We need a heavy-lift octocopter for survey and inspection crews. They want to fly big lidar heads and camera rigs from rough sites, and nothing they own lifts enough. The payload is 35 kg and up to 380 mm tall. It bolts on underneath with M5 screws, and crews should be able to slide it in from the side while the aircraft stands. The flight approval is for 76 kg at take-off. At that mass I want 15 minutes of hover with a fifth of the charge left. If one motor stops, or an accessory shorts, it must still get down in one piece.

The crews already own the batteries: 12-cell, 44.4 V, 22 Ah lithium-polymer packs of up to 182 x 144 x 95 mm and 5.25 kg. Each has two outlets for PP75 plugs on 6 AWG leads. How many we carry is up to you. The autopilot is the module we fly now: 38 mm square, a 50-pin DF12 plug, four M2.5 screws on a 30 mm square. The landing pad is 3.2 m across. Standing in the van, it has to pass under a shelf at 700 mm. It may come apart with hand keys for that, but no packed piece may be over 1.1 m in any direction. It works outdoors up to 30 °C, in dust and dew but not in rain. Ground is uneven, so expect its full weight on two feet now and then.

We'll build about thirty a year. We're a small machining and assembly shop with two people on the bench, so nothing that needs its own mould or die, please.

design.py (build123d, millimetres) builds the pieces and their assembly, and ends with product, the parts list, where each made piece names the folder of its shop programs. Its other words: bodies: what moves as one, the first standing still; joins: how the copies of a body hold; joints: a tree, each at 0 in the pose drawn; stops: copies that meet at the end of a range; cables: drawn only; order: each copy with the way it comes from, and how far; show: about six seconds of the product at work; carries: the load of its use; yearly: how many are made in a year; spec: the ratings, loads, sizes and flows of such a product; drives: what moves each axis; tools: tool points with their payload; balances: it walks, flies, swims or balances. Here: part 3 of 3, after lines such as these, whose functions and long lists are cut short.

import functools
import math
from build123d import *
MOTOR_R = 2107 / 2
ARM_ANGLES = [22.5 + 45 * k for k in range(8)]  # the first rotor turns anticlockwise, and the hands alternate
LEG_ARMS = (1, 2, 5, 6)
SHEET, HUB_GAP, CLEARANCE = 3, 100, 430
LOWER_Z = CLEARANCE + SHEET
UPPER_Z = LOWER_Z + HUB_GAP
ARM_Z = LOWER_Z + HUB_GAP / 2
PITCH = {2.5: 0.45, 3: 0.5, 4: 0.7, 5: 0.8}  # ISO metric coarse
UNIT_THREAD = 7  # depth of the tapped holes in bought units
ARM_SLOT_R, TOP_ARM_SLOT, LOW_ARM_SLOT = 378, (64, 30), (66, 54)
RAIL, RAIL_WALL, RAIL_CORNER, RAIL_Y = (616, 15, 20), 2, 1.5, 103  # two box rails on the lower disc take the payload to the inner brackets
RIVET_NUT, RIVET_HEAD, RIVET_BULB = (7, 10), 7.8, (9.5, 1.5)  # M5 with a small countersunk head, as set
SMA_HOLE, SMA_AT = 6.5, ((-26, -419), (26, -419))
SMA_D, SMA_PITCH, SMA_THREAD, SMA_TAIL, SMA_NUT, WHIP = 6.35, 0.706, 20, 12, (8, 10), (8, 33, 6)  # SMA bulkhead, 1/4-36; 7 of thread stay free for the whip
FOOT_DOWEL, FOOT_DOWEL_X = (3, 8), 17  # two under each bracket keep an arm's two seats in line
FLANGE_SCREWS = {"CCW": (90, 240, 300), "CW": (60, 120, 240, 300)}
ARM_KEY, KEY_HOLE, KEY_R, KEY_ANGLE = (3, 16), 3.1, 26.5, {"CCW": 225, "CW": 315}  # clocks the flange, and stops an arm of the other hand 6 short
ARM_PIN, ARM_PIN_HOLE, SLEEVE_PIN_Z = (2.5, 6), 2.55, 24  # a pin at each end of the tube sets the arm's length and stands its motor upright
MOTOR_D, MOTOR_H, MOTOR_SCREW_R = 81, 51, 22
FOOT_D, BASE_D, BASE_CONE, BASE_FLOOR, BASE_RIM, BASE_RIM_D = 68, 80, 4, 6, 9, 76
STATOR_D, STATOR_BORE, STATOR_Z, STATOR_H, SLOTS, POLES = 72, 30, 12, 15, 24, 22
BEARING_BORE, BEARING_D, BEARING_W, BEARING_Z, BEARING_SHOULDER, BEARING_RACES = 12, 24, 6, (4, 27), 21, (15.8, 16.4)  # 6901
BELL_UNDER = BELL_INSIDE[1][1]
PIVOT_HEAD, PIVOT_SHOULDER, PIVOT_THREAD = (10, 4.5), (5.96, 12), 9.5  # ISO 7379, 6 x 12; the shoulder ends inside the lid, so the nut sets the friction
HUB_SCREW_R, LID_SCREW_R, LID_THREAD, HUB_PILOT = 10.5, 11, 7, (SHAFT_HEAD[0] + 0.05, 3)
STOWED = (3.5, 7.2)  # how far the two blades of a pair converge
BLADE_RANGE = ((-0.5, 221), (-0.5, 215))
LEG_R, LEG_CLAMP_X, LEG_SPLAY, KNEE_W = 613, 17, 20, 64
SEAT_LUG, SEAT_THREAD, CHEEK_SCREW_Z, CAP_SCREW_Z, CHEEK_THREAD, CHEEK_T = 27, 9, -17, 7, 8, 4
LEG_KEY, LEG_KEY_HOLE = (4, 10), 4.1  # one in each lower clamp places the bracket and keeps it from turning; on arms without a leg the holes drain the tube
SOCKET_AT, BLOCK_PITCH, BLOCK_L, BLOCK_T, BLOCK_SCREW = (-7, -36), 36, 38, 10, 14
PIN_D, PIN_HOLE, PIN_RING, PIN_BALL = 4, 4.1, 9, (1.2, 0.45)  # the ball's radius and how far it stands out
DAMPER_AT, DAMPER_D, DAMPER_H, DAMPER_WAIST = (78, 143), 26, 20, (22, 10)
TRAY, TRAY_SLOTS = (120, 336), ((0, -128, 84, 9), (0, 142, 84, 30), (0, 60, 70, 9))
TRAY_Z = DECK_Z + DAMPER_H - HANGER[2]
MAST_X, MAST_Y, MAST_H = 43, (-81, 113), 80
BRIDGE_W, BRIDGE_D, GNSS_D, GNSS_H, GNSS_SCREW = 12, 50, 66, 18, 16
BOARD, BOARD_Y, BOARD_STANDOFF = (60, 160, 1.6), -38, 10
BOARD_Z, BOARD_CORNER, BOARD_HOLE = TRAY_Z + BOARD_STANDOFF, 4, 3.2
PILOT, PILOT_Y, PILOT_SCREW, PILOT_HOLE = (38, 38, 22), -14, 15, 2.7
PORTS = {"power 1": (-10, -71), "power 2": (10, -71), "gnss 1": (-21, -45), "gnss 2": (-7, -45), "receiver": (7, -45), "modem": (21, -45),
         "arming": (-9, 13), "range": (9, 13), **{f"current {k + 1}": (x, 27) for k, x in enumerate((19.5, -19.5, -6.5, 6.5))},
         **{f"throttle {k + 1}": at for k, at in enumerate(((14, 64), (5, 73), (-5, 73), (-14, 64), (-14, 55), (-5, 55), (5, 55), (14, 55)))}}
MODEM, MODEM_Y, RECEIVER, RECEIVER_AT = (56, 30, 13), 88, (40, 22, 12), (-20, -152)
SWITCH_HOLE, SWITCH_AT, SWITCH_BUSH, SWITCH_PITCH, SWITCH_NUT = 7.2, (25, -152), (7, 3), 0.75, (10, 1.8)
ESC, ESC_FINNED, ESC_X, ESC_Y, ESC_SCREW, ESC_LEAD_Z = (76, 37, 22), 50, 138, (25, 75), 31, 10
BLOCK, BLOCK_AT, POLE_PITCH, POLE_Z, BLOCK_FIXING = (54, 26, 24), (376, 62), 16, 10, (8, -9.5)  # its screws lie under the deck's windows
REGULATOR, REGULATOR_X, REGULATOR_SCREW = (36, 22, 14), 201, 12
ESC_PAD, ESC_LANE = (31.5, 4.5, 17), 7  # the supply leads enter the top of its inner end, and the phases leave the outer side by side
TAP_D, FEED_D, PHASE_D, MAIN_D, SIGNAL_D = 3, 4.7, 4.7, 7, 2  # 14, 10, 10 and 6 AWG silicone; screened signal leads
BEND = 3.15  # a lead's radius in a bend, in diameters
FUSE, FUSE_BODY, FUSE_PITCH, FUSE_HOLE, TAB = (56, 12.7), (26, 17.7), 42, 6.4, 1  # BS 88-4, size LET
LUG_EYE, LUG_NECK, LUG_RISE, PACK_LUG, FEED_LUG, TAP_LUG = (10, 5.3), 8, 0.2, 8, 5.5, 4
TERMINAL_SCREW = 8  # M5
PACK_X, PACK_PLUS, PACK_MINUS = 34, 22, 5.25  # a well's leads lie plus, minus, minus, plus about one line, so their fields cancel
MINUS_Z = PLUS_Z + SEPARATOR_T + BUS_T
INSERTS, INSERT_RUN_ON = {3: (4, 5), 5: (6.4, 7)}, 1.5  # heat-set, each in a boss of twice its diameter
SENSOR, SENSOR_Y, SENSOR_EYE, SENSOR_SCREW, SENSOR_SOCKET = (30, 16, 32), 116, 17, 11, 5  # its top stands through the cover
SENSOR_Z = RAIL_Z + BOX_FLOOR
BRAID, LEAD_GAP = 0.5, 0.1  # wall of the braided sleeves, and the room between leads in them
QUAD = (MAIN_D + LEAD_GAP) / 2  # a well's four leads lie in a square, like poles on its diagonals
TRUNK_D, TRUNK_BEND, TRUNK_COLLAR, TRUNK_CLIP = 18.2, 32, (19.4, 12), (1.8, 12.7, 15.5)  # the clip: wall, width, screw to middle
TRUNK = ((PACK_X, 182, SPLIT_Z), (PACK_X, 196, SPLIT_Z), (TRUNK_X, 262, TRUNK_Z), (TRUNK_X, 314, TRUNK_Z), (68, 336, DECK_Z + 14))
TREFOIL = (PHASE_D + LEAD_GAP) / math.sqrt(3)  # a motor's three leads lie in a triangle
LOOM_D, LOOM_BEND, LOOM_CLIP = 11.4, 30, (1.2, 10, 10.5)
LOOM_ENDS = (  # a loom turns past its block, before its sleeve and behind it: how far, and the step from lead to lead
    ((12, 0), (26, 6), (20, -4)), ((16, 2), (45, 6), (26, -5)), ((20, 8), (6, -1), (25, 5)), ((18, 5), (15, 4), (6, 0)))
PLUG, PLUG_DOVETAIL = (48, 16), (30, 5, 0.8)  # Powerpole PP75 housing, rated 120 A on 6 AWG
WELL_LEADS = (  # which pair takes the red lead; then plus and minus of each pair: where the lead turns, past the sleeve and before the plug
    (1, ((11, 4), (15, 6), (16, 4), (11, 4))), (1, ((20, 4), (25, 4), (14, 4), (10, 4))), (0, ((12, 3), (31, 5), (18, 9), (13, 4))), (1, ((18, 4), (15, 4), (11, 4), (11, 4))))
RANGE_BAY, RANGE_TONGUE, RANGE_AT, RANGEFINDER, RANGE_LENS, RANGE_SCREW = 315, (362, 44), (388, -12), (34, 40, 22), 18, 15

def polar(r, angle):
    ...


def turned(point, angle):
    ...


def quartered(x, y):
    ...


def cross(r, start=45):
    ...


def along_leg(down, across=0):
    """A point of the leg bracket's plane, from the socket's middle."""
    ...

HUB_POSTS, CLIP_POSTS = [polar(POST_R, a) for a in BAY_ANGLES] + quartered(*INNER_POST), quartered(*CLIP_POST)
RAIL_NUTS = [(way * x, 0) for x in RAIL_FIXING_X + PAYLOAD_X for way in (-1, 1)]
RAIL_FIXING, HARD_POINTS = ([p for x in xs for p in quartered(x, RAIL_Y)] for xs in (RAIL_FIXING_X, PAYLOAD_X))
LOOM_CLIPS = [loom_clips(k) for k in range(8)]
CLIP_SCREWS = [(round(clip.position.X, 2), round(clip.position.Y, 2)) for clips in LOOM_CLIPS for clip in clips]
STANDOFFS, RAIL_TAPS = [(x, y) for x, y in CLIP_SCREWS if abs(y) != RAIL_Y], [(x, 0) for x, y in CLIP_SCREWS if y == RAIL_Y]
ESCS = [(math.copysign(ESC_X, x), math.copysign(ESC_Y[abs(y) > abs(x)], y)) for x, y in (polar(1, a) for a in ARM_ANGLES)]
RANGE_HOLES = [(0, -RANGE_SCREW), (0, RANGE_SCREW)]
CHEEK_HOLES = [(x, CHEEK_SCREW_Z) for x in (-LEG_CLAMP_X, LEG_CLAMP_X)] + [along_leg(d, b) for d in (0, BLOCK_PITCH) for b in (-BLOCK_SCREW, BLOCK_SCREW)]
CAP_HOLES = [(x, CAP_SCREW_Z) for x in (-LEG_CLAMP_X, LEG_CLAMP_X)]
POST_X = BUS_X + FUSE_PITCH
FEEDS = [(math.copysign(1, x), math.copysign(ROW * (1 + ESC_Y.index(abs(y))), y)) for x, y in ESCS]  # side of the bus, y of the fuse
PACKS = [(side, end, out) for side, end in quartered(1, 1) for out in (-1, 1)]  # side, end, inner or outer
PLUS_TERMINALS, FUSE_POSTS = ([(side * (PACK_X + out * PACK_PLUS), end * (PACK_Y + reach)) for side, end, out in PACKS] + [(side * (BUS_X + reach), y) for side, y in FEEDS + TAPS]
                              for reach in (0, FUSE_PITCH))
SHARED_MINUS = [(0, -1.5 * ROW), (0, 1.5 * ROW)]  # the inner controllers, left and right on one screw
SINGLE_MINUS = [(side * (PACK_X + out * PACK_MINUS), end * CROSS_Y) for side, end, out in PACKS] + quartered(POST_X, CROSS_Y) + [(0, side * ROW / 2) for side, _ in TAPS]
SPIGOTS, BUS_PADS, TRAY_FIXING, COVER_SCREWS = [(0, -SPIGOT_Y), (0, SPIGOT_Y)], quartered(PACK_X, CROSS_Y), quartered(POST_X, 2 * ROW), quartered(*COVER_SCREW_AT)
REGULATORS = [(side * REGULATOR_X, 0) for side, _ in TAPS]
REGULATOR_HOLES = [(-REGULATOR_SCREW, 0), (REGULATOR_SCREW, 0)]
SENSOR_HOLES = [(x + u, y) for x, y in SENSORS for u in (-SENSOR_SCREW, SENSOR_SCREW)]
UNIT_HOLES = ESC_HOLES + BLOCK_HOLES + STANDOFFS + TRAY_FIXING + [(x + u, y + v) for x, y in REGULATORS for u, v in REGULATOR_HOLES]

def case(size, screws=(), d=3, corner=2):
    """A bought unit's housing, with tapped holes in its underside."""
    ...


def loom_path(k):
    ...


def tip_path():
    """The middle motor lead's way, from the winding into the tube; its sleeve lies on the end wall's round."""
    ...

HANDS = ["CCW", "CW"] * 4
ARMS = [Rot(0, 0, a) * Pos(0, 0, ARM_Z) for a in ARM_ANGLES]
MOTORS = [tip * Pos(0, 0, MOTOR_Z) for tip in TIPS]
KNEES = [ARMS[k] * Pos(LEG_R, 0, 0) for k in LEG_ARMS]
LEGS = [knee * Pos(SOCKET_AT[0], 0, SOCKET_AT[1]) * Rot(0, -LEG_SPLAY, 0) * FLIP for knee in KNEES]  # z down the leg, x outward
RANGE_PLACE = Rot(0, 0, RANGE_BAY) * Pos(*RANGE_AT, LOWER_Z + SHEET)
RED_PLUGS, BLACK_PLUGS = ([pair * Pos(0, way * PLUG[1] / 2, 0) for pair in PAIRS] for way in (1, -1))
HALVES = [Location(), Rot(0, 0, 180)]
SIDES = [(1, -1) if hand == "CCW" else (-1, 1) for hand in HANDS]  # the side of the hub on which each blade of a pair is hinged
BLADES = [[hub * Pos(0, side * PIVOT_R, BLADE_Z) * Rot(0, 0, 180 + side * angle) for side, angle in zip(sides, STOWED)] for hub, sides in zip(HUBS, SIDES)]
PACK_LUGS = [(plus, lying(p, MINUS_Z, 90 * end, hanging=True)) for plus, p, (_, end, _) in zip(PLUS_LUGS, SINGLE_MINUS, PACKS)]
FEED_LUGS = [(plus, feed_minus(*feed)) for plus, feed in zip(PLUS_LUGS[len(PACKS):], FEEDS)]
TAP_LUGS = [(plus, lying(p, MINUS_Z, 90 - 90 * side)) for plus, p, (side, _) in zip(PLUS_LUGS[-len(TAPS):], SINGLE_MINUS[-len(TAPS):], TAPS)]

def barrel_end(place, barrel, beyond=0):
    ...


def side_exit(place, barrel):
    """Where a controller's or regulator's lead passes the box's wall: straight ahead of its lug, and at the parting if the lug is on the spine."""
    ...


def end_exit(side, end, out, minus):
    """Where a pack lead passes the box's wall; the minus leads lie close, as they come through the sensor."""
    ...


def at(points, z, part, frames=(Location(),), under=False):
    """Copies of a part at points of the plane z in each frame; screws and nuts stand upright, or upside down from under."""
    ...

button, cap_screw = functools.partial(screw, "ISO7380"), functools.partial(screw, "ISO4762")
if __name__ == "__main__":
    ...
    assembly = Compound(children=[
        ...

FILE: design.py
        RANGE_PLACE * case(RANGEFINDER, RANGE_HOLES, corner=4),  # Rangefinder-1
        *at(RANGE_HOLES, -SHEET, button(3, 8), [RANGE_PLACE], under=True),  # Unit screw
    ])


# ---- the product
CARBON, BLUE, BLACK, BRIGHT, DARK_STEEL = "#262526 plastic", "#2b7fb0 anodised aluminium", "#17171a anodised aluminium", "aluminium", "blackened steel"
BRAIDED = "#1d1d1f fabric"
LAMINATE, AL6061, AL7075 = "phenolic laminate", "aluminium 6061-T6", "aluminium 7075-T6"
CARBON_STOCK = {"plate": "carbon fibre plate, twill faces, quasi-isotropic, 45 GPa", "tube": "roll-wrapped carbon fibre tube, twill face, 90 GPa along it"}
MOTOR_UNIT = "brushless outrunner motor 7215, 135 rpm/V, 44.4 V 100 A, balanced, with preloaded bearings"
PLUG_UNIT = "battery connector, keyed pair of Powerpole PP75 housings with 6 AWG contacts, 120 A"
UP, DOWN = [0, 0, 1], [0, 0, -1]


def made(material, finish, *names):
    return {name: {"folder": name.lower().replace(" ", "_"), "material": material, "finish": finish} for name in names}


def bought(what, finish, material, grams, threads=()):
    return {"bought": what, "finish": finish, "material": material, "grams": grams, **({"threads": list(threads)} if threads else {})}


def thread(d, z0, z1, points=((0, 0),), male=False, pitch=None):
    return [{"male": male, "d": d, "pitch": pitch or PITCH[d], "from": [x, y, z0], "to": [x, y, z1]} for x, y in points]


def copies(name, count, group=0, after=0):
    """The names of one group of a piece's copies."""
    return [f"{name}-{after + group * count + k + 1}" for k in range(count)]


def one(name, k=0):
    return f"{name}-{k + 1}"


def handed(name, k):
    return one(f"{name} {HANDS[k]}", k // 2)


def blade(k, side):
    return one(f"Blade {HANDS[k]}", k // 2 * 2 + side)


def loom(k):
    return one(f"Loom sleeve {'ABCD'[k % 4]}", k // 4)


def trunk(n):
    return one(f"Pack sleeve {('right', 'left')[n % 2]}", n // 2)


def spot(frame, x=0, y=0, z=0):
    return [round(v, 3) for v in (frame * Pos(x, y, z)).position]


def way(frame, x=0, y=0, z=0):
    return [round(v, 6) for v in (frame * Pos(x, y, z)).position - frame.position]


MOTOR_PARTS = {  # finish, material, grams, tapped holes
    "Motor base": (BRIGHT, "aluminium", 78, thread(4, 0, BASE_FLOOR, cross(MOTOR_SCREW_R))), "Stator": ("dark grey paint", "electrical steel", 220),
    "Winding": ("#8c3420 paint", "copper", 130), "Bearing outer ring": ("steel", "steel", 6), "Bearing inner ring": ("steel", "steel", 4),
    "Motor shaft": ("stainless steel", "steel", 59), "Motor bell": (BRIGHT, "aluminium", 66, thread(4, MOTOR_H, BELL_UNDER, cross(HUB_SCREW_R))),
    "Rotor ring": ("#1b1b1d paint", "steel", 78), "Magnet ring": ("nickel", "steel", 46)}

pieces = {
    **made(LAMINATE, CARBON, "Top plate", "Bottom plate", "Arm tube", "Motor disc", "Leg cheek", "Leg tube", "Well frame", "Well floor", "Tray", "Damper tab",
           "Antenna bridge", "Socket plate", "Range plate"),
    **made(AL6061, BLUE, "Root bracket CCW", "Root bracket CW", "Inner bracket", "Sleeve CCW", "Sleeve CW", "Motor mount", "Tube clamp", "Leg cap", "Leg clamp",
           "Leg socket", "Leg guide", "Tray hanger"),
    **made(AL6061, BRIGHT, "Hub post", "Clip post", "Well post", "Antenna post", "Leg plug"),
    **made(AL7075, BLACK, "Propeller hub", "Hub lid"),
    **made("rubber EPDM", "#38383a rubber", "Well pad"),
    **made("copper", "tin", "Bus plate", "Bus bar"),
    **made(AL6061, BLACK, "Payload rail"),
    **made("PA12", "black plastic", "Bus tray", "Bus separator", "Bus cover"),  # ordered in its flame-retardant grade
    **made("FR4", "#b3202a plastic", "Carrier board"),
    **{name: {"bought": size, "finish": "stainless steel"} for name, size in {
        "Post screw": "ISO7380 M3x10", "Flange screw": "ISO4762 M5x12", "Pivot nut": "ISO7040 M5",
        "Floor screw": "ISO7380 M3x10", "Damper screw": "ISO7380 M4x8", "Tray screw": "ISO7380 M3x10", "Antenna screw": "ISO7380 M3x8", "Standoff screw": "ISO7380 M3x8",
        "Board screw": "ISO7380 M3x6", "Autopilot screw": "ISO7380 M2.5x6", "Unit screw": "ISO7380 M3x8", "Accessory nut": "ISO10511 M3",
        "Rail screw": "ISO7380 M5x16", "Bus screw": "ISO7380 M3x8", "Bar screw": "ISO7380 M3x8", "Sensor screw": "ISO7380 M3x8"}.items()},
    "Tray insert": {"bought": f"INSERT M3x{INSERTS[3][1]}", "finish": "brass"},
    "Fuse post": bought("flanged knurled heat-set insert M5 x 7 for a 6.4 hole, flange 10 x 1.5", "brass", "brass", 1.5, thread(5, 0, -INSERTS[5][1])),
    "Rivet nut": {**bought("knurled rivet nut M5 with a small countersunk head", "stainless steel", "stainless steel 304", 1.9, thread(5, 0, RIVET_NUT[1])), "set": True},
    **{name: {"bought": size, "finish": DARK_STEEL} for name, size in {
        "Bracket screw": "ISO7380 M4x10", "Clamp screw": "ISO4762 M3x20", "Disc screw": "ISO7380 M3x8", "Motor screw": "ISO4762 M4x8", "Lid screw": "ISO4762 M3x8",
        "Hub screw": "ISO4762 M4x25", "Cheek screw": "ISO4762 M3x10 12.9", "Well screw": "ISO7380 M3x12", "Accessory screw": "ISO7380 M3x12", "Clip screw": "ISO7380 M3x8"}.items()},
    **{name: {"bought": f"ISO2338 {d}x{length}", "finish": "stainless steel"} for name, (d, length) in {
        "Bracket dowel": FOOT_DOWEL, "Arm key": ARM_KEY, "Arm pin": ARM_PIN, "Leg key": LEG_KEY}.items()},
    **{name: bought(MOTOR_UNIT, *data) for name, data in MOTOR_PARTS.items()},
    "Pivot bolt": bought("shoulder screw ISO 7379 6 x 12, M5, class 12.9", "zinc steel", "alloy steel 42CrMo4", 6.5, thread(5, -PIVOT_SHOULDER[1], -PIVOT_SHOULDER[1] - PIVOT_THREAD, male=True)),
    "Pivot washer": bought("nylon thrust washer 6.2 x 22 x 0.5", "black plastic", "PA6", 0.2),
    **{f"Blade {hand}": bought(f"folding propeller blade 30.5 x 9.7 inch, {hand}", "#1d1c1d plastic", "carbon fibre", 68) for hand in ("CCW", "CW")},
    "Grommet": bought("cable bush for a 12.7 mm hole", "black rubber", "rubber", 0.3), "Saddle grommet": bought("cable bush for a 20 mm hole", "black rubber", "rubber", 0.8),
    "Foot": bought("rubber end plug for 25 x 22 tube", "black rubber", "rubber", 9),
    "Leg pin": bought("ball detent ring pin 4 x 38", "stainless steel", "stainless steel 304", 6),
    "Battery strap": {**bought("hook-and-loop strap 16 x 850 with buckle", BRAIDED, "fabric", 14), "flexible": True},
    "Damper": bought("hollow silicone bobbin mount 26 x 20, 2.5 N/mm, M4 at both ends", "black rubber", "silicone", 7.5, thread(4, 0, UNIT_THREAD) + thread(4, DAMPER_H, DAMPER_H - UNIT_THREAD)),
    "Satellite receiver": bought("RTK satellite receiver with antenna and compass, both on CAN, brass M3 inserts, 5 V 0.2 A", "#2b2b2d plastic", "ASA", 49, thread(3, 0, UNIT_THREAD, [(-GNSS_SCREW, 0), (GNSS_SCREW, 0)])),
    "Board standoff": bought("hex standoff M3 x 10, tapped through", "aluminium", "aluminium", 0.5, thread(3, 0, BOARD_STANDOFF)),
    "Autopilot": bought("autopilot module with inertial sensors and barometers, 50-pin Hirose DF12 plug, 5 V 0.6 A", "#23252b paint", "aluminium", 35, thread(2.5, 0, UNIT_THREAD, quartered(PILOT_SCREW, PILOT_SCREW))),
    "Modem": bought("telemetry modem 900 MHz, 5 V 1 A", "black paint", "aluminium", 25),
    "Radio receiver": bought("pilot's radio receiver 2.4 GHz with antenna socket, 5 V 0.1 A", "black plastic", "ABS", 12),
    "Regulator": bought("step-down power module 60 V to 5.3 V 5 A, with a 1:18 output of its input voltage", "black paint", "aluminium", 30, thread(3, 0, UNIT_THREAD, REGULATOR_HOLES)),
    "Arming button": bought("panel push button, momentary, M7 bush", "black plastic", "PA6", 4, thread(SWITCH_BUSH[0], -SHEET, SWITCH_BUSH[1], male=True, pitch=SWITCH_PITCH)),
    "Button nut": bought("panel nut M7 x 0.75", "nickel", "brass", 0.6, thread(SWITCH_BUSH[0], 0, SWITCH_NUT[1], pitch=SWITCH_PITCH)),
    "Antenna jack": bought("SMA bulkhead jack, long thread with a flat", "gold", "brass", 6, thread(SMA_D, 0, SMA_THREAD, male=True, pitch=SMA_PITCH)),
    "Jack nut": bought("SMA long nut 1/4-36", "gold", "brass", 2.1, thread(SMA_D, 0, SMA_NUT[1], pitch=SMA_PITCH)),
    **{name: bought(f"stub antenna {band}, SMA", "black plastic", "PC", 4, thread(SMA_D, 0, WHIP[2], pitch=SMA_PITCH)) for name, band in (("Whip antenna", "900 MHz"), ("Receiver antenna", "2.4 GHz"))},
    "Speed controller": bought("sensorless brushless speed controller 12S 60 V 120 A, with anti-spark inlet and programmable phase current and time limits", "#2a2e36 paint", "aluminium", 115, thread(3, 0, UNIT_THREAD, [(-ESC_SCREW, 0), (ESC_SCREW, 0)])),
    "Terminal block": bought("three-pole screw terminal block 16 mm2, 100 A, brass M3 inserts", "#c9d1bf plastic", "PA6", 52, thread(3, 0, UNIT_THREAD, [(x, BLOCK_FIXING[1]) for x in (-BLOCK_FIXING[0], BLOCK_FIXING[0])])),
    **{name: bought(f"sand-filled bolt-down fuse BS 88-4 {amperes}LET, {amperes} A, 150 V DC, breaks 50 kA at 125 V DC", "#e4e0d4 plastic", "copper", 31)
       for name, amperes in (("Fuse", 100), ("Tap fuse", 25))},
    **{name: bought(f"crimp ring lug M5 for {wire} AWG", "tin", "copper", grams) for name, wire, grams in (("Pack lug", 6, 4), ("Feed lug", 10, 1.6), ("Tap lug", 14, 0.9))},
    "Terminal screw": bought("button screw M5 x 8 with captive conical washer", "stainless steel", "stainless steel 304", 2.6, thread(5, 0, TAB - TERMINAL_SCREW, male=True)),
    "Lead clip": bought("rubber-lined aluminium P-clip for an 18 mm bundle", "black rubber", "aluminium", 5),
    "Loom clip": bought("nylon P-clip for an 11 mm bundle", "black plastic", "PA6", 1),
    "Clip standoff": bought("hex standoff M3 x 20, tapped through", BLACK, "aluminium", 1, thread(3, 0, RAIL[2])),
    "Cable tie": {**bought("cable tie 2.5 x 200, heat- and weather-proof", "black plastic", "PA6", 0.5), "flexible": True},
    "Tip sleeve": bought("braided glass sleeve 12 mm with a silicone coat, cut to length", BRAIDED, "fabric", 1.5),
    **{f"Loom sleeve {letter}": bought("braided sleeve 10 mm, cut to length", BRAIDED, "fabric", grams) for letter, grams in zip("ABCD", (1.5, 3, 1.5, 1))},
    **{f"Pack sleeve {hand}": bought("heavy braided sleeve 17 mm with a heat-shrunk collar, cut to length", BRAIDED, "fabric", 7) for hand in ("right", "left")},
    "Current sensor": bought("through-hole Hall current sensor 200 A, 5 V, brass M3 inserts", "black plastic", "PBT-GF30", 40, thread(3, 0, UNIT_THREAD, [(-SENSOR_SCREW, 0), (SENSOR_SCREW, 0)])),
    "Red plug": bought(PLUG_UNIT, "#c8202a plastic", "PC", 25), "Black plug": bought(PLUG_UNIT, "black plastic", "PC", 25),
    "Rangefinder": bought("laser rangefinder, 5 V 0.15 A", BLUE, "aluminium", 35, thread(3, 0, UNIT_THREAD, RANGE_HOLES)),
}

bodies, joints, joins, drives, stops = {"frame": ["Bottom plate-1"]}, [], [], [], []
for k in range(8):
    rotor, spin = f"rotor {k + 1}", SIDES[k][0]
    bodies[rotor] = [one(n, k) for n in ("Motor bell", "Rotor ring", "Magnet ring", "Motor shaft", "Propeller hub", "Hub lid")] + [
        c for n, count in (("Bearing inner ring", 2), ("Lid screw", 4), ("Hub screw", 4), ("Pivot bolt", 2), ("Pivot nut", 2), ("Pivot washer", 4)) for c in copies(n, count, k)]
    joints.append({"name": rotor, "type": "hinge", "on": "frame", "moves": rotor, "at": spot(MOTORS[k], z=STATOR_Z), "axis": [0, 0, spin]})
    # 135 rpm/V is 0.07 N m an ampere. Hover at 76 kg: 93 N at 3600 rpm, 3 N m, 42 A. Full throttle: 185 N at 5100 rpm, 6 N m, 85 A, 42.6 V
    drives.append({"joint": rotor, "by": [one("Stator", k), one("Magnet ring", k)], "rated": 4, "peak": 7, "speed": 5100 * 6, "brake": False})
    for side in range(2):
        name = f"blade {k + 1}{'ab'[side]}"
        bodies[name] = [blade(k, side)]
        joints.append({"name": name, "type": "hinge", "on": rotor, "moves": name, "at": spot(BLADES[k][side]), "axis": [0, 0, -SIDES[k][side]], "range": list(BLADE_RANGE[side]),
                       "holds_by": [one("Pivot washer", 4 * k + 2 * side + 1), blade(k, side)]})
        stops += [{"joint": name, "at": BLADE_RANGE[side][0], "between": [blade(k, side), blade(k, 1 - side)]},
                  {"joint": name, "at": BLADE_RANGE[side][1], "between": [blade(k, side), one("Propeller hub", k)]}]
    joins += [[handed("Sleeve", k), one("Arm tube", k), "glue"], [one("Motor mount", k), one("Arm tube", k), "clamp"],
              *[[c, one("Arm tube", k), "clamp"] for c in copies("Tube clamp", 2, k)],
              [one("Grommet", k), one("Arm tube", k), "press"], [one("Saddle grommet", k), one("Motor mount", k), "press"],
              [one("Arm pin", k), handed("Sleeve", k), "press"], [one("Arm pin", 8 + k), one("Motor mount", k), "press"],
              *[[c, handed("Root bracket", k), "press"] for c in (one("Arm key", k), *copies("Bracket dowel", 2, k))],
              *[[c, one("Inner bracket", k), "press"] for c in copies("Bracket dowel", 2, 8 + k)],
              [one("Cable tie", k), one("Motor mount", k), "tie"], [one("Cable tie", k), one("Tip sleeve", k), "tie"],
              *[[c, loom(k), "clamp"] for c in copies("Loom clip", len(LOOM_CLIPS[k]), after=sum(map(len, LOOM_CLIPS[:k])))]]
for n, k in enumerate(LEG_ARMS):
    joins += [*[[c, one("Arm tube", k), "clamp"] for c in copies("Leg cap", 2, n) + copies("Leg clamp", 2, n)],
              *[[key, clamp, "press"] for key, clamp in zip(copies("Leg key", 2, n), copies("Leg clamp", 2, n))],
              [one("Leg plug", n), one("Leg tube", n), "glue"], [one("Foot", n), one("Leg tube", n), "press"], [one("Leg pin", n), one("Leg guide", n), "snap"],
              [one("Well pad", n), one("Well floor", n), "glue"], [one("Lead clip", n), trunk(n), "clamp"]]
TRAY_INSERTS = copies("Fuse post", len(FUSE_POSTS)) + copies("Tray insert", len(SPIGOTS + COVER_SCREWS + TRAY_FIXING))
joins += [[c, "Bus tray-1", "press"] for c in TRAY_INSERTS]
joins += [[c, one("Payload rail", n), "crimp"] for n in range(2) for c in copies("Rivet nut", len(RAIL_NUTS), n)]
joins += [[one("Battery strap", n), one("Well floor", n), "glue"] for n in range(4)]
joins += [[c, "Tray-1", "glue"] for c in ("Modem-1", "Radio receiver-1")]  # on foam tape


def put(names, side=UP, travel=30):
    return {"put": [names] if isinstance(names, str) else names, "from": side, "travel": travel}


def group(name, steps):
    return {"group": name, "steps": steps}


def socket_steps(k):
    return [group(f"socket {k + 1}", [put(handed("Root bracket", k)), put(one("Arm key", k), way(ARMS[k], x=1), 20)]), put(f"@socket {k + 1}")]


def arm_steps(k):
    out, back, n = way(ARMS[k], x=1), way(ARMS[k], x=-1), k + 1
    motor = [c for name in MOTOR_PARTS for c in copies(name, len(BEARING_Z) if name.startswith("Bearing") else 1, k)]
    return [
        group(f"motor {n}", [put(motor), put(one("Motor disc", k), DOWN), put(copies("Motor screw", 4, k), DOWN)]),
        group(f"arm {n}", [put(one("Arm tube", k)), put(handed("Sleeve", k), back, 150), put(one("Arm pin", k)), put(one("Motor mount", k)), put(one("Arm pin", 8 + k)),
                           put(copies("Tube clamp", 2, k), DOWN), put(copies("Clamp screw", 4, k), DOWN),
                           put(one("Grommet", k), DOWN), put(one("Saddle grommet", k)), put(f"@motor {n}"), put(copies("Disc screw", 4, k)),
                           {"put": [one("Tip sleeve", k)], "in_place": "threaded"}, {"put": [one("Cable tie", k)], "in_place": "tied"}]),
        put(f"@arm {n}", out, 120), put(copies("Flange screw", len(FLANGE_SCREWS[HANDS[k]]), after=sum(len(FLANGE_SCREWS[h]) for h in HANDS[:k])), out, 20)]


def leg_steps(n):
    left, right, down = way(KNEES[n], y=-1), way(KNEES[n], y=1), way(LEGS[n], z=1)
    lower = [copies("Cheek screw", len(CHEEK_HOLES), 2 * n + side) for side in range(2)]
    upper = [copies("Cheek screw", len(CAP_HOLES), 2 * n + side, 2 * len(KNEES) * len(CHEEK_HOLES)) for side in range(2)]
    return [
        group(f"seats {n + 1}", [put(copies("Leg clamp", 2, n)), put(copies("Leg key", 2, n), DOWN)]),
        group(f"knee {n + 1}", [put(one("Leg cheek", 2 * n)), put(f"@seats {n + 1}", right), put([one("Leg socket", n), one("Leg guide", n)], right), put(lower[0], left),
                                put(one("Leg cheek", 2 * n + 1), right), put(lower[1], right)]),
        put(f"@knee {n + 1}", DOWN, 50), put(copies("Leg cap", 2, n)), put(copies("Clamp screw", 4, n, 32)), put(upper[0], left), put(upper[1], right),
        group(f"leg {n + 1}", [put(one("Leg tube", n)), put(one("Leg plug", n), way(LEGS[n], z=-1), 60), put(one("Foot", n), down)]),
        put(f"@leg {n + 1}", down, 60), put(one("Leg pin", n), way(LEGS[n], x=1), 50)]


def propeller_steps(k):
    washers = copies("Pivot washer", 4, k)
    return [
        group(f"propeller {k + 1}", [put(one("Propeller hub", k)), put(copies("Pivot bolt", 2, k), DOWN), put(washers[::2]), put(blade(k, 1)), put(blade(k, 0)), put(washers[1::2]),
                                     put(one("Hub lid", k)), put(copies("Lid screw", 4, k)), put(copies("Pivot nut", 2, k))]),
        put(f"@propeller {k + 1}"), put(copies("Hub screw", 4, k), UP, 40)]


def lug_layers():
    """All lugs but those that lie on another, then those."""
    layers = [], []
    for name, pairs in (("Feed lug", FEED_LUGS), ("Tap lug", TAP_LUGS), ("Pack lug", PACK_LUGS)):
        for k, place in enumerate(place for pair in pairs for place in pair):
            layers[place.position.X == 0 and place.position.Z > MINUS_Z + TAB / 2].append(one(name, k))
    return layers


order = [
    {"put": ["Bottom plate-1"]}, put(["Socket plate-1"]), group("rangefinder", [put("Range plate-1"), put("Rangefinder-1"), put(copies("Unit screw", 2, after=len(UNIT_HOLES)), DOWN)]), put("@rangefinder"),
    put(copies("Accessory screw", 6)), put(copies("Accessory nut", 6), DOWN),
    *[step for k in range(8) for step in socket_steps(k)], put(copies("Inner bracket", 8)), put(copies("Bracket dowel", 32), DOWN), put(copies("Bracket screw", 32), DOWN),
    put(copies("Hub post", len(HUB_POSTS)) + copies("Clip post", 4)), put(copies("Post screw", 16), DOWN),
    *[group(f"rail {n + 1}", [put(one("Payload rail", n)), put(copies("Rivet nut", len(RAIL_NUTS), n), DOWN)]) for n in range(2)],
    put("@rail 1"), put("@rail 2"), put(copies("Rail screw", len(RAIL_FIXING)), DOWN),
    group("bus", [put("Bus tray-1"), put(TRAY_INSERTS[:-len(TRAY_FIXING)]), put(TRAY_INSERTS[-len(TRAY_FIXING):], DOWN),
                  put(copies("Current sensor", 4)), put(copies("Sensor screw", len(SENSOR_HOLES)), DOWN),
                  put("Bus plate-1"), put("Bus separator-1"), put("Bus bar-1"), put(copies("Bar screw", 2)), put(copies("Fuse", len(PACKS + FEEDS)) + copies("Tap fuse", 2))]),
    put("@bus", UP, 60), put(copies("Speed controller", 8) + copies("Terminal block", 8) + copies("Regulator", 2) + copies("Clip standoff", len(STANDOFFS))),
    put(copies("Unit screw", len(UNIT_HOLES)), DOWN),
    *[put(layer) for layer in lug_layers()], put(copies("Terminal screw", len(PLUS_TERMINALS + FUSE_POSTS + SHARED_MINUS + SINGLE_MINUS))),
    put("Bus cover-1"), put(copies("Bus screw", len(COVER_SCREWS))),
    put(copies("Loom clip", len(CLIP_SCREWS)) + copies("Lead clip", 4)), {"put": [loom(k) for k in range(8)] + [trunk(n) for n in range(4)], "in_place": "threaded"},
    put(copies("Clip screw", len(CLIP_SCREWS))),
    group("deck", [put("Top plate-1"), put(copies("Well frame", 4)), put(copies("Well post", 16), DOWN), put(copies("Well screw", 16)), put(copies("Well floor", 4), DOWN),
                   put(copies("Floor screw", 16), DOWN), put(copies("Well pad", 4)), put(copies("Damper", 4)), put(copies("Damper screw", 4), DOWN),
                   put(copies("Antenna jack", 2), DOWN), put(copies("Jack nut", 2)), {"put": copies("Battery strap", 4), "in_place": "threaded"}]),
    put("@deck", UP, 70), put(copies("Bracket screw", 32, 1) + copies("Post screw", 16, 1)),
    group("autopilot", [put("Carrier board-1"), put("Autopilot-1"), put(copies("Autopilot screw", 4), DOWN)]),
    *[group(f"antenna {j + 1}", [put(one("Antenna bridge", j)), put(one("Satellite receiver", j)), put(copies("Antenna screw", 2, j), DOWN)]) for j in range(2)],
    group("tray", [put("Tray-1"), put(copies("Tray hanger", 4) + copies("Antenna post", 4) + copies("Board standoff", 6)), put(copies("Tray screw", 12) + copies("Standoff screw", 6), DOWN),
                   put("@autopilot"), put(copies("Board screw", 6)), put(["Modem-1", "Radio receiver-1"]), put("Arming button-1", DOWN), put("Button nut-1"),
                   put(copies("Damper tab", 4)), put("@antenna 1"), put("@antenna 2"), put(copies("Tray screw", 12, 1))]),
    put("@tray", UP, 70), put(copies("Damper screw", 4, 1)),
    *[step for k in range(8) for step in arm_steps(k)], *[step for n in range(4) for step in leg_steps(n)], *[step for k in range(8) for step in propeller_steps(k)],
    put(["Whip antenna-1", "Receiver antenna-1"]), *[put([one("Red plug", j), one("Black plug", j)]) for j in range(8)]]


def course(points, radius):
    """Places and headings along a path that is straight between its corners and bent round each."""
    points = [Vector(p) for p in points]
    runs = [(b - a).normalized() for a, b in zip(points, points[1:])]
    through = [(points[0], runs[0])]
    for corner, before, after in zip(points[1:], runs, runs[1:]):
        half = math.radians(before.get_angle(after)) / 2
        reach = max(radius * math.tan(half), 1.5)
        through.append((corner - before * reach, before))
        if half > 0.6:
            through.append((corner + (after - before).normalized() * radius * (1 / math.cos(half) - 1), (before + after).normalized()))
        through.append((corner + after * reach, after))
    return [*through, (points[-1], runs[-1])]


def laid(d, finish, stations, frame):
    return {"d": d, "finish": finish, "through": [["frame", [round(v, 2) for v in spot(frame, *p)], [round(v, 4) for v in way(frame, *run)]] for p, run in stations]}


def cable(d, finish, *points, frame=Location()):
    return laid(d, finish, course(points, BEND * d), frame)


def sleeved(d, finish, head, path, radius, place, turns, tail, frame=Location()):
    """A lead that runs through a sleeve, at that place (right, up) of its section. It turns that far before and behind the sleeve, from its head's corners and to its tail's."""
    inside = [(p + right * place[0] + right.cross(run) * place[1], run) for p, run in course(path, radius) for right in [run.cross(Vector(UP)).normalized()]]
    (first, way_in), (last, way_out) = inside[0], inside[-1]
    before, behind = course([*head, first - way_in * turns[0], first], BEND * d), course([last, last + way_out * turns[1], *tail], BEND * d)
    return laid(d, finish, before[:-1] + inside + behind[1:], frame)

def into(port, height):
    """The last stretch of a lead: down into its socket on the carrier board."""
    x, y = PORTS[port]
    return (x, y + BOARD_Y, BOARD_Z + height), (x, y + BOARD_Y, BOARD_Z + BOARD[2])


WIRE, RED_WIRE = "black rubber", "#c8202a rubber"
LEAD_Z = LOWER_Z + ESC_LEAD_Z


def out_of_box(place, barrel, x):
    """The first stretch of a controller's or regulator's lead: from its lug through the box's wall, to a corner that far from the middle."""
    start, wall = barrel_end(place, barrel), side_exit(place, barrel)
    side = math.copysign(1, wall.X)
    step = [barrel_end(place, barrel, 14), Vector(side * POST_X, wall.Y, wall.Z)] * (abs(start.Z - wall.Z) > 0.1)
    return [start, *step, Vector(side * x, wall.Y, wall.Z)]


def arm_cables(k):
    (x, y), (first_x, first_y), leads = ESCS[k], ESCS[k % 4], []
    side, first_side, low = math.copysign(1, x), math.copysign(1, first_x), LEAD_Z - ARM_Z
    tip = [p + Vector(MOTOR_R, 0, 0) for p in tip_path()]
    for j, (right, up) in enumerate(polar(TREFOIL, a) for a in (210, 90, -30)):
        pole, fan, block = BLOCK_AT[0] + (j - 1) * POLE_PITCH, Vector(0, (-1, 1, 0)[j] * (PHASE_D + LEAD_GAP), 0), BLOCK_AT[1] + BLOCK[1] / 2
        leads.append(cable(PHASE_D, WIRE, *[tip[n] + fan for n in (0, 1, 3, 5)], (MOTOR_R - 150, 3 * up, -3 * right), (ARM_SLOT_R + right, up, -right), (ARM_SLOT_R + right, up, low),
                           (pole, 30, low), (pole, BLOCK_AT[1] - BLOCK[1] / 2 + 3, low), frame=ARMS[k]))
        past, *turns = (far + (j - 1) * step for far, step in LOOM_ENDS[k % 4])
        head = [(*turned((pole, across), ARM_ANGLES[k % 4]), LEAD_Z) for across in (block - 3, block + past)]
        end, lane = first_x + first_side * ESC[0] / 2, first_y + first_side * ESC_LANE * (j - 1)
        leads.append(sleeved(PHASE_D, WIRE, head, loom_path(k), LOOM_BEND, (right, up), turns, [(end + first_side * 7, lane, LEAD_Z), (end, lane, LEAD_Z)], HALVES[k // 4]))
    for place, pole, finish in zip(FEED_LUGS[k], (-1, 1), (RED_WIRE, WIRE)):
        way_out, pad = out_of_box(place, FEED_LUG, 86), (x - side * ESC_PAD[0], y + math.copysign(ESC_PAD[1], y) * pole)
        leads.append(cable(FEED_D, finish, *way_out, (*pad, way_out[-1].Z), (*pad, LOWER_Z + ESC_PAD[2] - 1)))
    end = x - side * ESC[0] / 2
    return leads + [cable(SIGNAL_D, WIRE, (end, y, LEAD_Z), (side * 88, y, LEAD_Z), (side * 88, y, TRAY_Z + 14), (side * 52, 25 + y / 5, TRAY_Z + 14), *into(f"throttle {k + 1}", 50))]


def well_cables(n):
    """Two plug pairs in parallel, each with a plus and a minus lead of its own; both minus leads pass through the well's sensor."""
    (sx, sy, _), (red, ends), leads = PACKS[2 * n], WELL_LEADS[n], []
    for j, (straight, tail) in enumerate(ends):
        pair, minus = divmod(j, 2)
        outlet = 2 * n + pair
        out, place, plug = PACKS[outlet][2], PACK_LUGS[outlet][minus], (RED_PLUGS, BLACK_PLUGS)[minus][outlet]
        wall = end_exit(*PACKS[outlet], minus)
        head = [barrel_end(place, PACK_LUG), *[barrel_end(place, PACK_LUG, 6), (wall.X, sy * RAIL_Y, wall.Z)] * minus, wall + Vector(0, sy * 10, 0)]
        leads.append(sleeved(MAIN_D, RED_WIRE if (minus, pair) == (0, red) else WIRE, head, [(sx * x, sy * y, z) for x, y, z in TRUNK], TRUNK_BEND,
                             (sx * sy * out * QUAD, out * (1, -1)[minus] * QUAD), (8, straight), [spot(plug, -PLUG[0] / 2 - tail), spot(plug, -PLUG[0] / 2 + 6)]))
    socket, slot, top = sy * (SENSOR_Y + SENSOR_SOCKET), TRAY_SLOTS[sy > 0][1], SENSOR_Z + SENSOR[2]
    rise = [(sx * PACK_X, y, z) for y, z in ((socket, top), (socket, top + 5), (slot, top + 14), (slot, TRAY_Z + 19), (20 * sy - 12, TRAY_Z + 19))]
    return leads + [cable(SIGNAL_D, WIRE, *rise, *into(f"current {n + 1}", 40))]


def avionics_cables():
    slot, under, gnss = TRAY_SLOTS[0][1], TRAY_Z - 13, TRAY_Z + MAST_H + SHEET + 6
    leads = []
    for j, (x, y) in enumerate(REGULATORS):
        side = math.copysign(1, x)
        for place, off, finish in zip(TAP_LUGS[j], (-2, 2), (RED_WIRE, WIRE)):
            leads.append(cable(TAP_D, finish, *out_of_box(place, TAP_LUG, 84), (side * 100, side * off, LEAD_Z), (x - side * REGULATOR[0] / 2, side * off, LEAD_Z)))
        leads.append(cable(3, WIRE, (x, y, LOWER_Z + REGULATOR[2]), (x, y, under), (side * 14, y, under), (side * 14, slot, under), (side * 14, slot, BOARD_Z + 22), *into(f"power {j + 1}", 22)))
    sources = ([(-4, MODEM_Y + MODEM[1] / 2, TRAY_Z + 7), (-4, 140, TRAY_Z + 7), (-4, 140, under), (-4, -185, under)],
               [(-10, RECEIVER_AT[1] - RECEIVER[1] / 2, TRAY_Z + 6), (-10, -185, TRAY_Z + 6)])
    for source, run, (x, y) in zip(sources, (-26, -14), SMA_AT):
        leads.append(cable(3, WIRE, *source, (run, -250, 486), (run, -375, 495), (x, y, 500), (x, y, UPPER_Z - SMA_TAIL)))
    return leads + [
        cable(3, WIRE, (-23.3, MAST_Y[1] - 23.3, gnss), (-50, 60, gnss - 5), (-76, 15, 580), (-55, -30, 566), *into("gnss 1", 42)),
        cable(3, WIRE, (-23.3, MAST_Y[0] + 23.3, gnss), (-45, -22, gnss - 3), (-80, -28, 576), (-72, -66, 556), (-30, -62, 554), *into("gnss 2", 36)),
        cable(SIGNAL_D, WIRE, (22, MODEM_Y - MODEM[1] / 2, TRAY_Z + 7), (22, 58, TRAY_Z + 7), (32, 48, BOARD_Z + 34), (32, -62, BOARD_Z + 34), *into("modem", 34)),
        cable(SIGNAL_D, WIRE, (-30, RECEIVER_AT[1] + RECEIVER[1] / 2, TRAY_Z + 6), (-30, slot + 2, TRAY_Z + 6), (-30, slot + 8, BOARD_Z + 28), *into("receiver", 28)),
        cable(SIGNAL_D, WIRE, (*SWITCH_AT, TRAY_Z - 18), (*SWITCH_AT, 480), (6, SWITCH_AT[1], 480), (6, SWITCH_AT[1], under + 1), (6, slot, under + 1), (6, slot, BOARD_Z + 36), *into("arming", 36)),
        cable(SIGNAL_D, WIRE, spot(RANGE_PLACE, -RANGEFINDER[0] / 2, 0, 12), (190, -235, 446), (110, -190, 455), (65, -165, under), (26, slot - 10, under), (24, slot, under + 6),
              (24, slot, BOARD_Z + 40), *into("range", 40))]


def lanyard(n):
    (x, z), y = along_leg(BLOCK_PITCH, BLOCK_SCREW), (KNEE_W / 2 + CHEEK_T + 1.5) * (1, -1)[n % 2]
    eye = along_leg(BLOCK_PITCH, BLOCK_L / 2 + 4 + 2 * PIN_RING + 1.3)
    return cable(1, "stainless steel", (x + 3.2, y, z), (x + 16, y, z + 3), (eye[0] + 5, y / 2, eye[1]), (eye[0], 0, eye[1]), frame=KNEES[n])


# Rails
#   44.4 V, 250 A in hover at full mass, 680 A at full throttle, 800 A at the drives' peak: four 12-cell 22 Ah packs of 182 x 144 x 95 at most, each with two outlets
#   Each outlet has its own plug pair and 6 AWG leads, all eight in parallel: a 120 A contact carries 31 A in hover and 100 A at the peak.
#   A pack lead is fed from both ends, so it has a 100 A fuse at each: one at the bus against the other packs, and one of the same type in its pack's outlet
#   The plugs are the isolator; the controllers' anti-spark inlets charge their capacitors slowly. Packs go in matched within 0.5 V.
#   Every other lead that leaves the bus has a fuse there: 100 A for each controller, 25 A for each regulator's 14 AWG.
#   The packs give 11 kA at most, and the fuses break 50 kA. A shorted controller's fuse takes 64 times the heat of each pack fuse, so it opens alone.
#   The bus box is shut on all sides. The avionics tray unplugs at its board; with it lifted out and the cover off, a straight key reaches every fuse and lug through the deck's opening.
#   5.3 V, 2.4 A: two 5 A regulators, joined on the carrier board by diodes into three fused rails. One feeds only the autopilot and the throttle buffer;
#   the others feed the modem and the other outside leads through current-limit switches, so that a short in one of them leaves the aircraft flying.
# Loads and inputs
#   Motors 1 to 8: each has a 120 A controller, fed from the bus by 10 AWG; three 10 AWG phases run by its terminal block and through the arm. Throttle comes from the board's ports 1 to 8.
#   The controllers hold the phase current to 100 A for 10 s, 85 A for 60 s and 65 A for good; the rated torque takes 57 A.
#   No brakes, encoders or fans: the controllers sense the phases and brake electrically.
#   Bus voltage: each regulator's lead brings 1/18 of it to the board, for the low-battery warning and landing. Pack currents: four Hall sensors.
#   Satellite receivers (position and compass on CAN), modem, pilot's receiver, rangefinder and current sensors: each by one lead to its port on the board.
#   Modem and pilot's receiver: each by a coaxial lead to its antenna on the rim.
#   Arming button: a logic input. It is pressed before the rotors are started from afar; the autopilot latches it and ignores it in flight.
#   Stop: the switch on the pilot's radio or at the ground station. The autopilot then shuts the throttle buffer, and all eight throttles are pulled low.
# Each signal lead is one sheath round two to four cores, supply and return among them, with a keyed plug at the board
cables = [*[c for k in range(8) for c in arm_cables(k)], *[c for n in range(4) for c in well_cables(n)], *avionics_cables(), *[lanyard(n) for n in range(4)]]

OPEN = {f"blade {k + 1}{'ab'[side]}": 90 + STOWED[side] for k in range(8) for side in range(2)}
product = {
    "name": "Heavy-lift industrial octocopter", "yearly": 30, "pieces": pieces, "bodies": bodies, "joins": joins, "joints": joints, "stops": stops, "drives": drives,
    "balances": True, "tools": [{"on": "Bottom plate-1", "at": [0, 0, CLEARANCE], "payload_kg": 35}], "cables": cables, "order": order,
    "show": [{"move": OPEN, "seconds": 2}, {"move": {f"rotor {k + 1}": 360 for k in range(8)}, "seconds": 1.5},
             {"move": {f"rotor {k + 1}": 2520 for k in range(8)}, "seconds": 3, "steady": True}],
    "carries": [{"on": copies("Well floor", 4), "newtons": 206}, {"on": copies("Payload rail", 2), "newtons": 343}],  # four packs of 5.25 kg, and the payload
    "spec": {"grams": 21000, "size": [None, None, 607], "volts": 44.4, "watts": 11000,
             "loads": [{"on": "Motor disc-1", "newtons": 186, "way": UP}]},  # a rotor's peak thrust
}
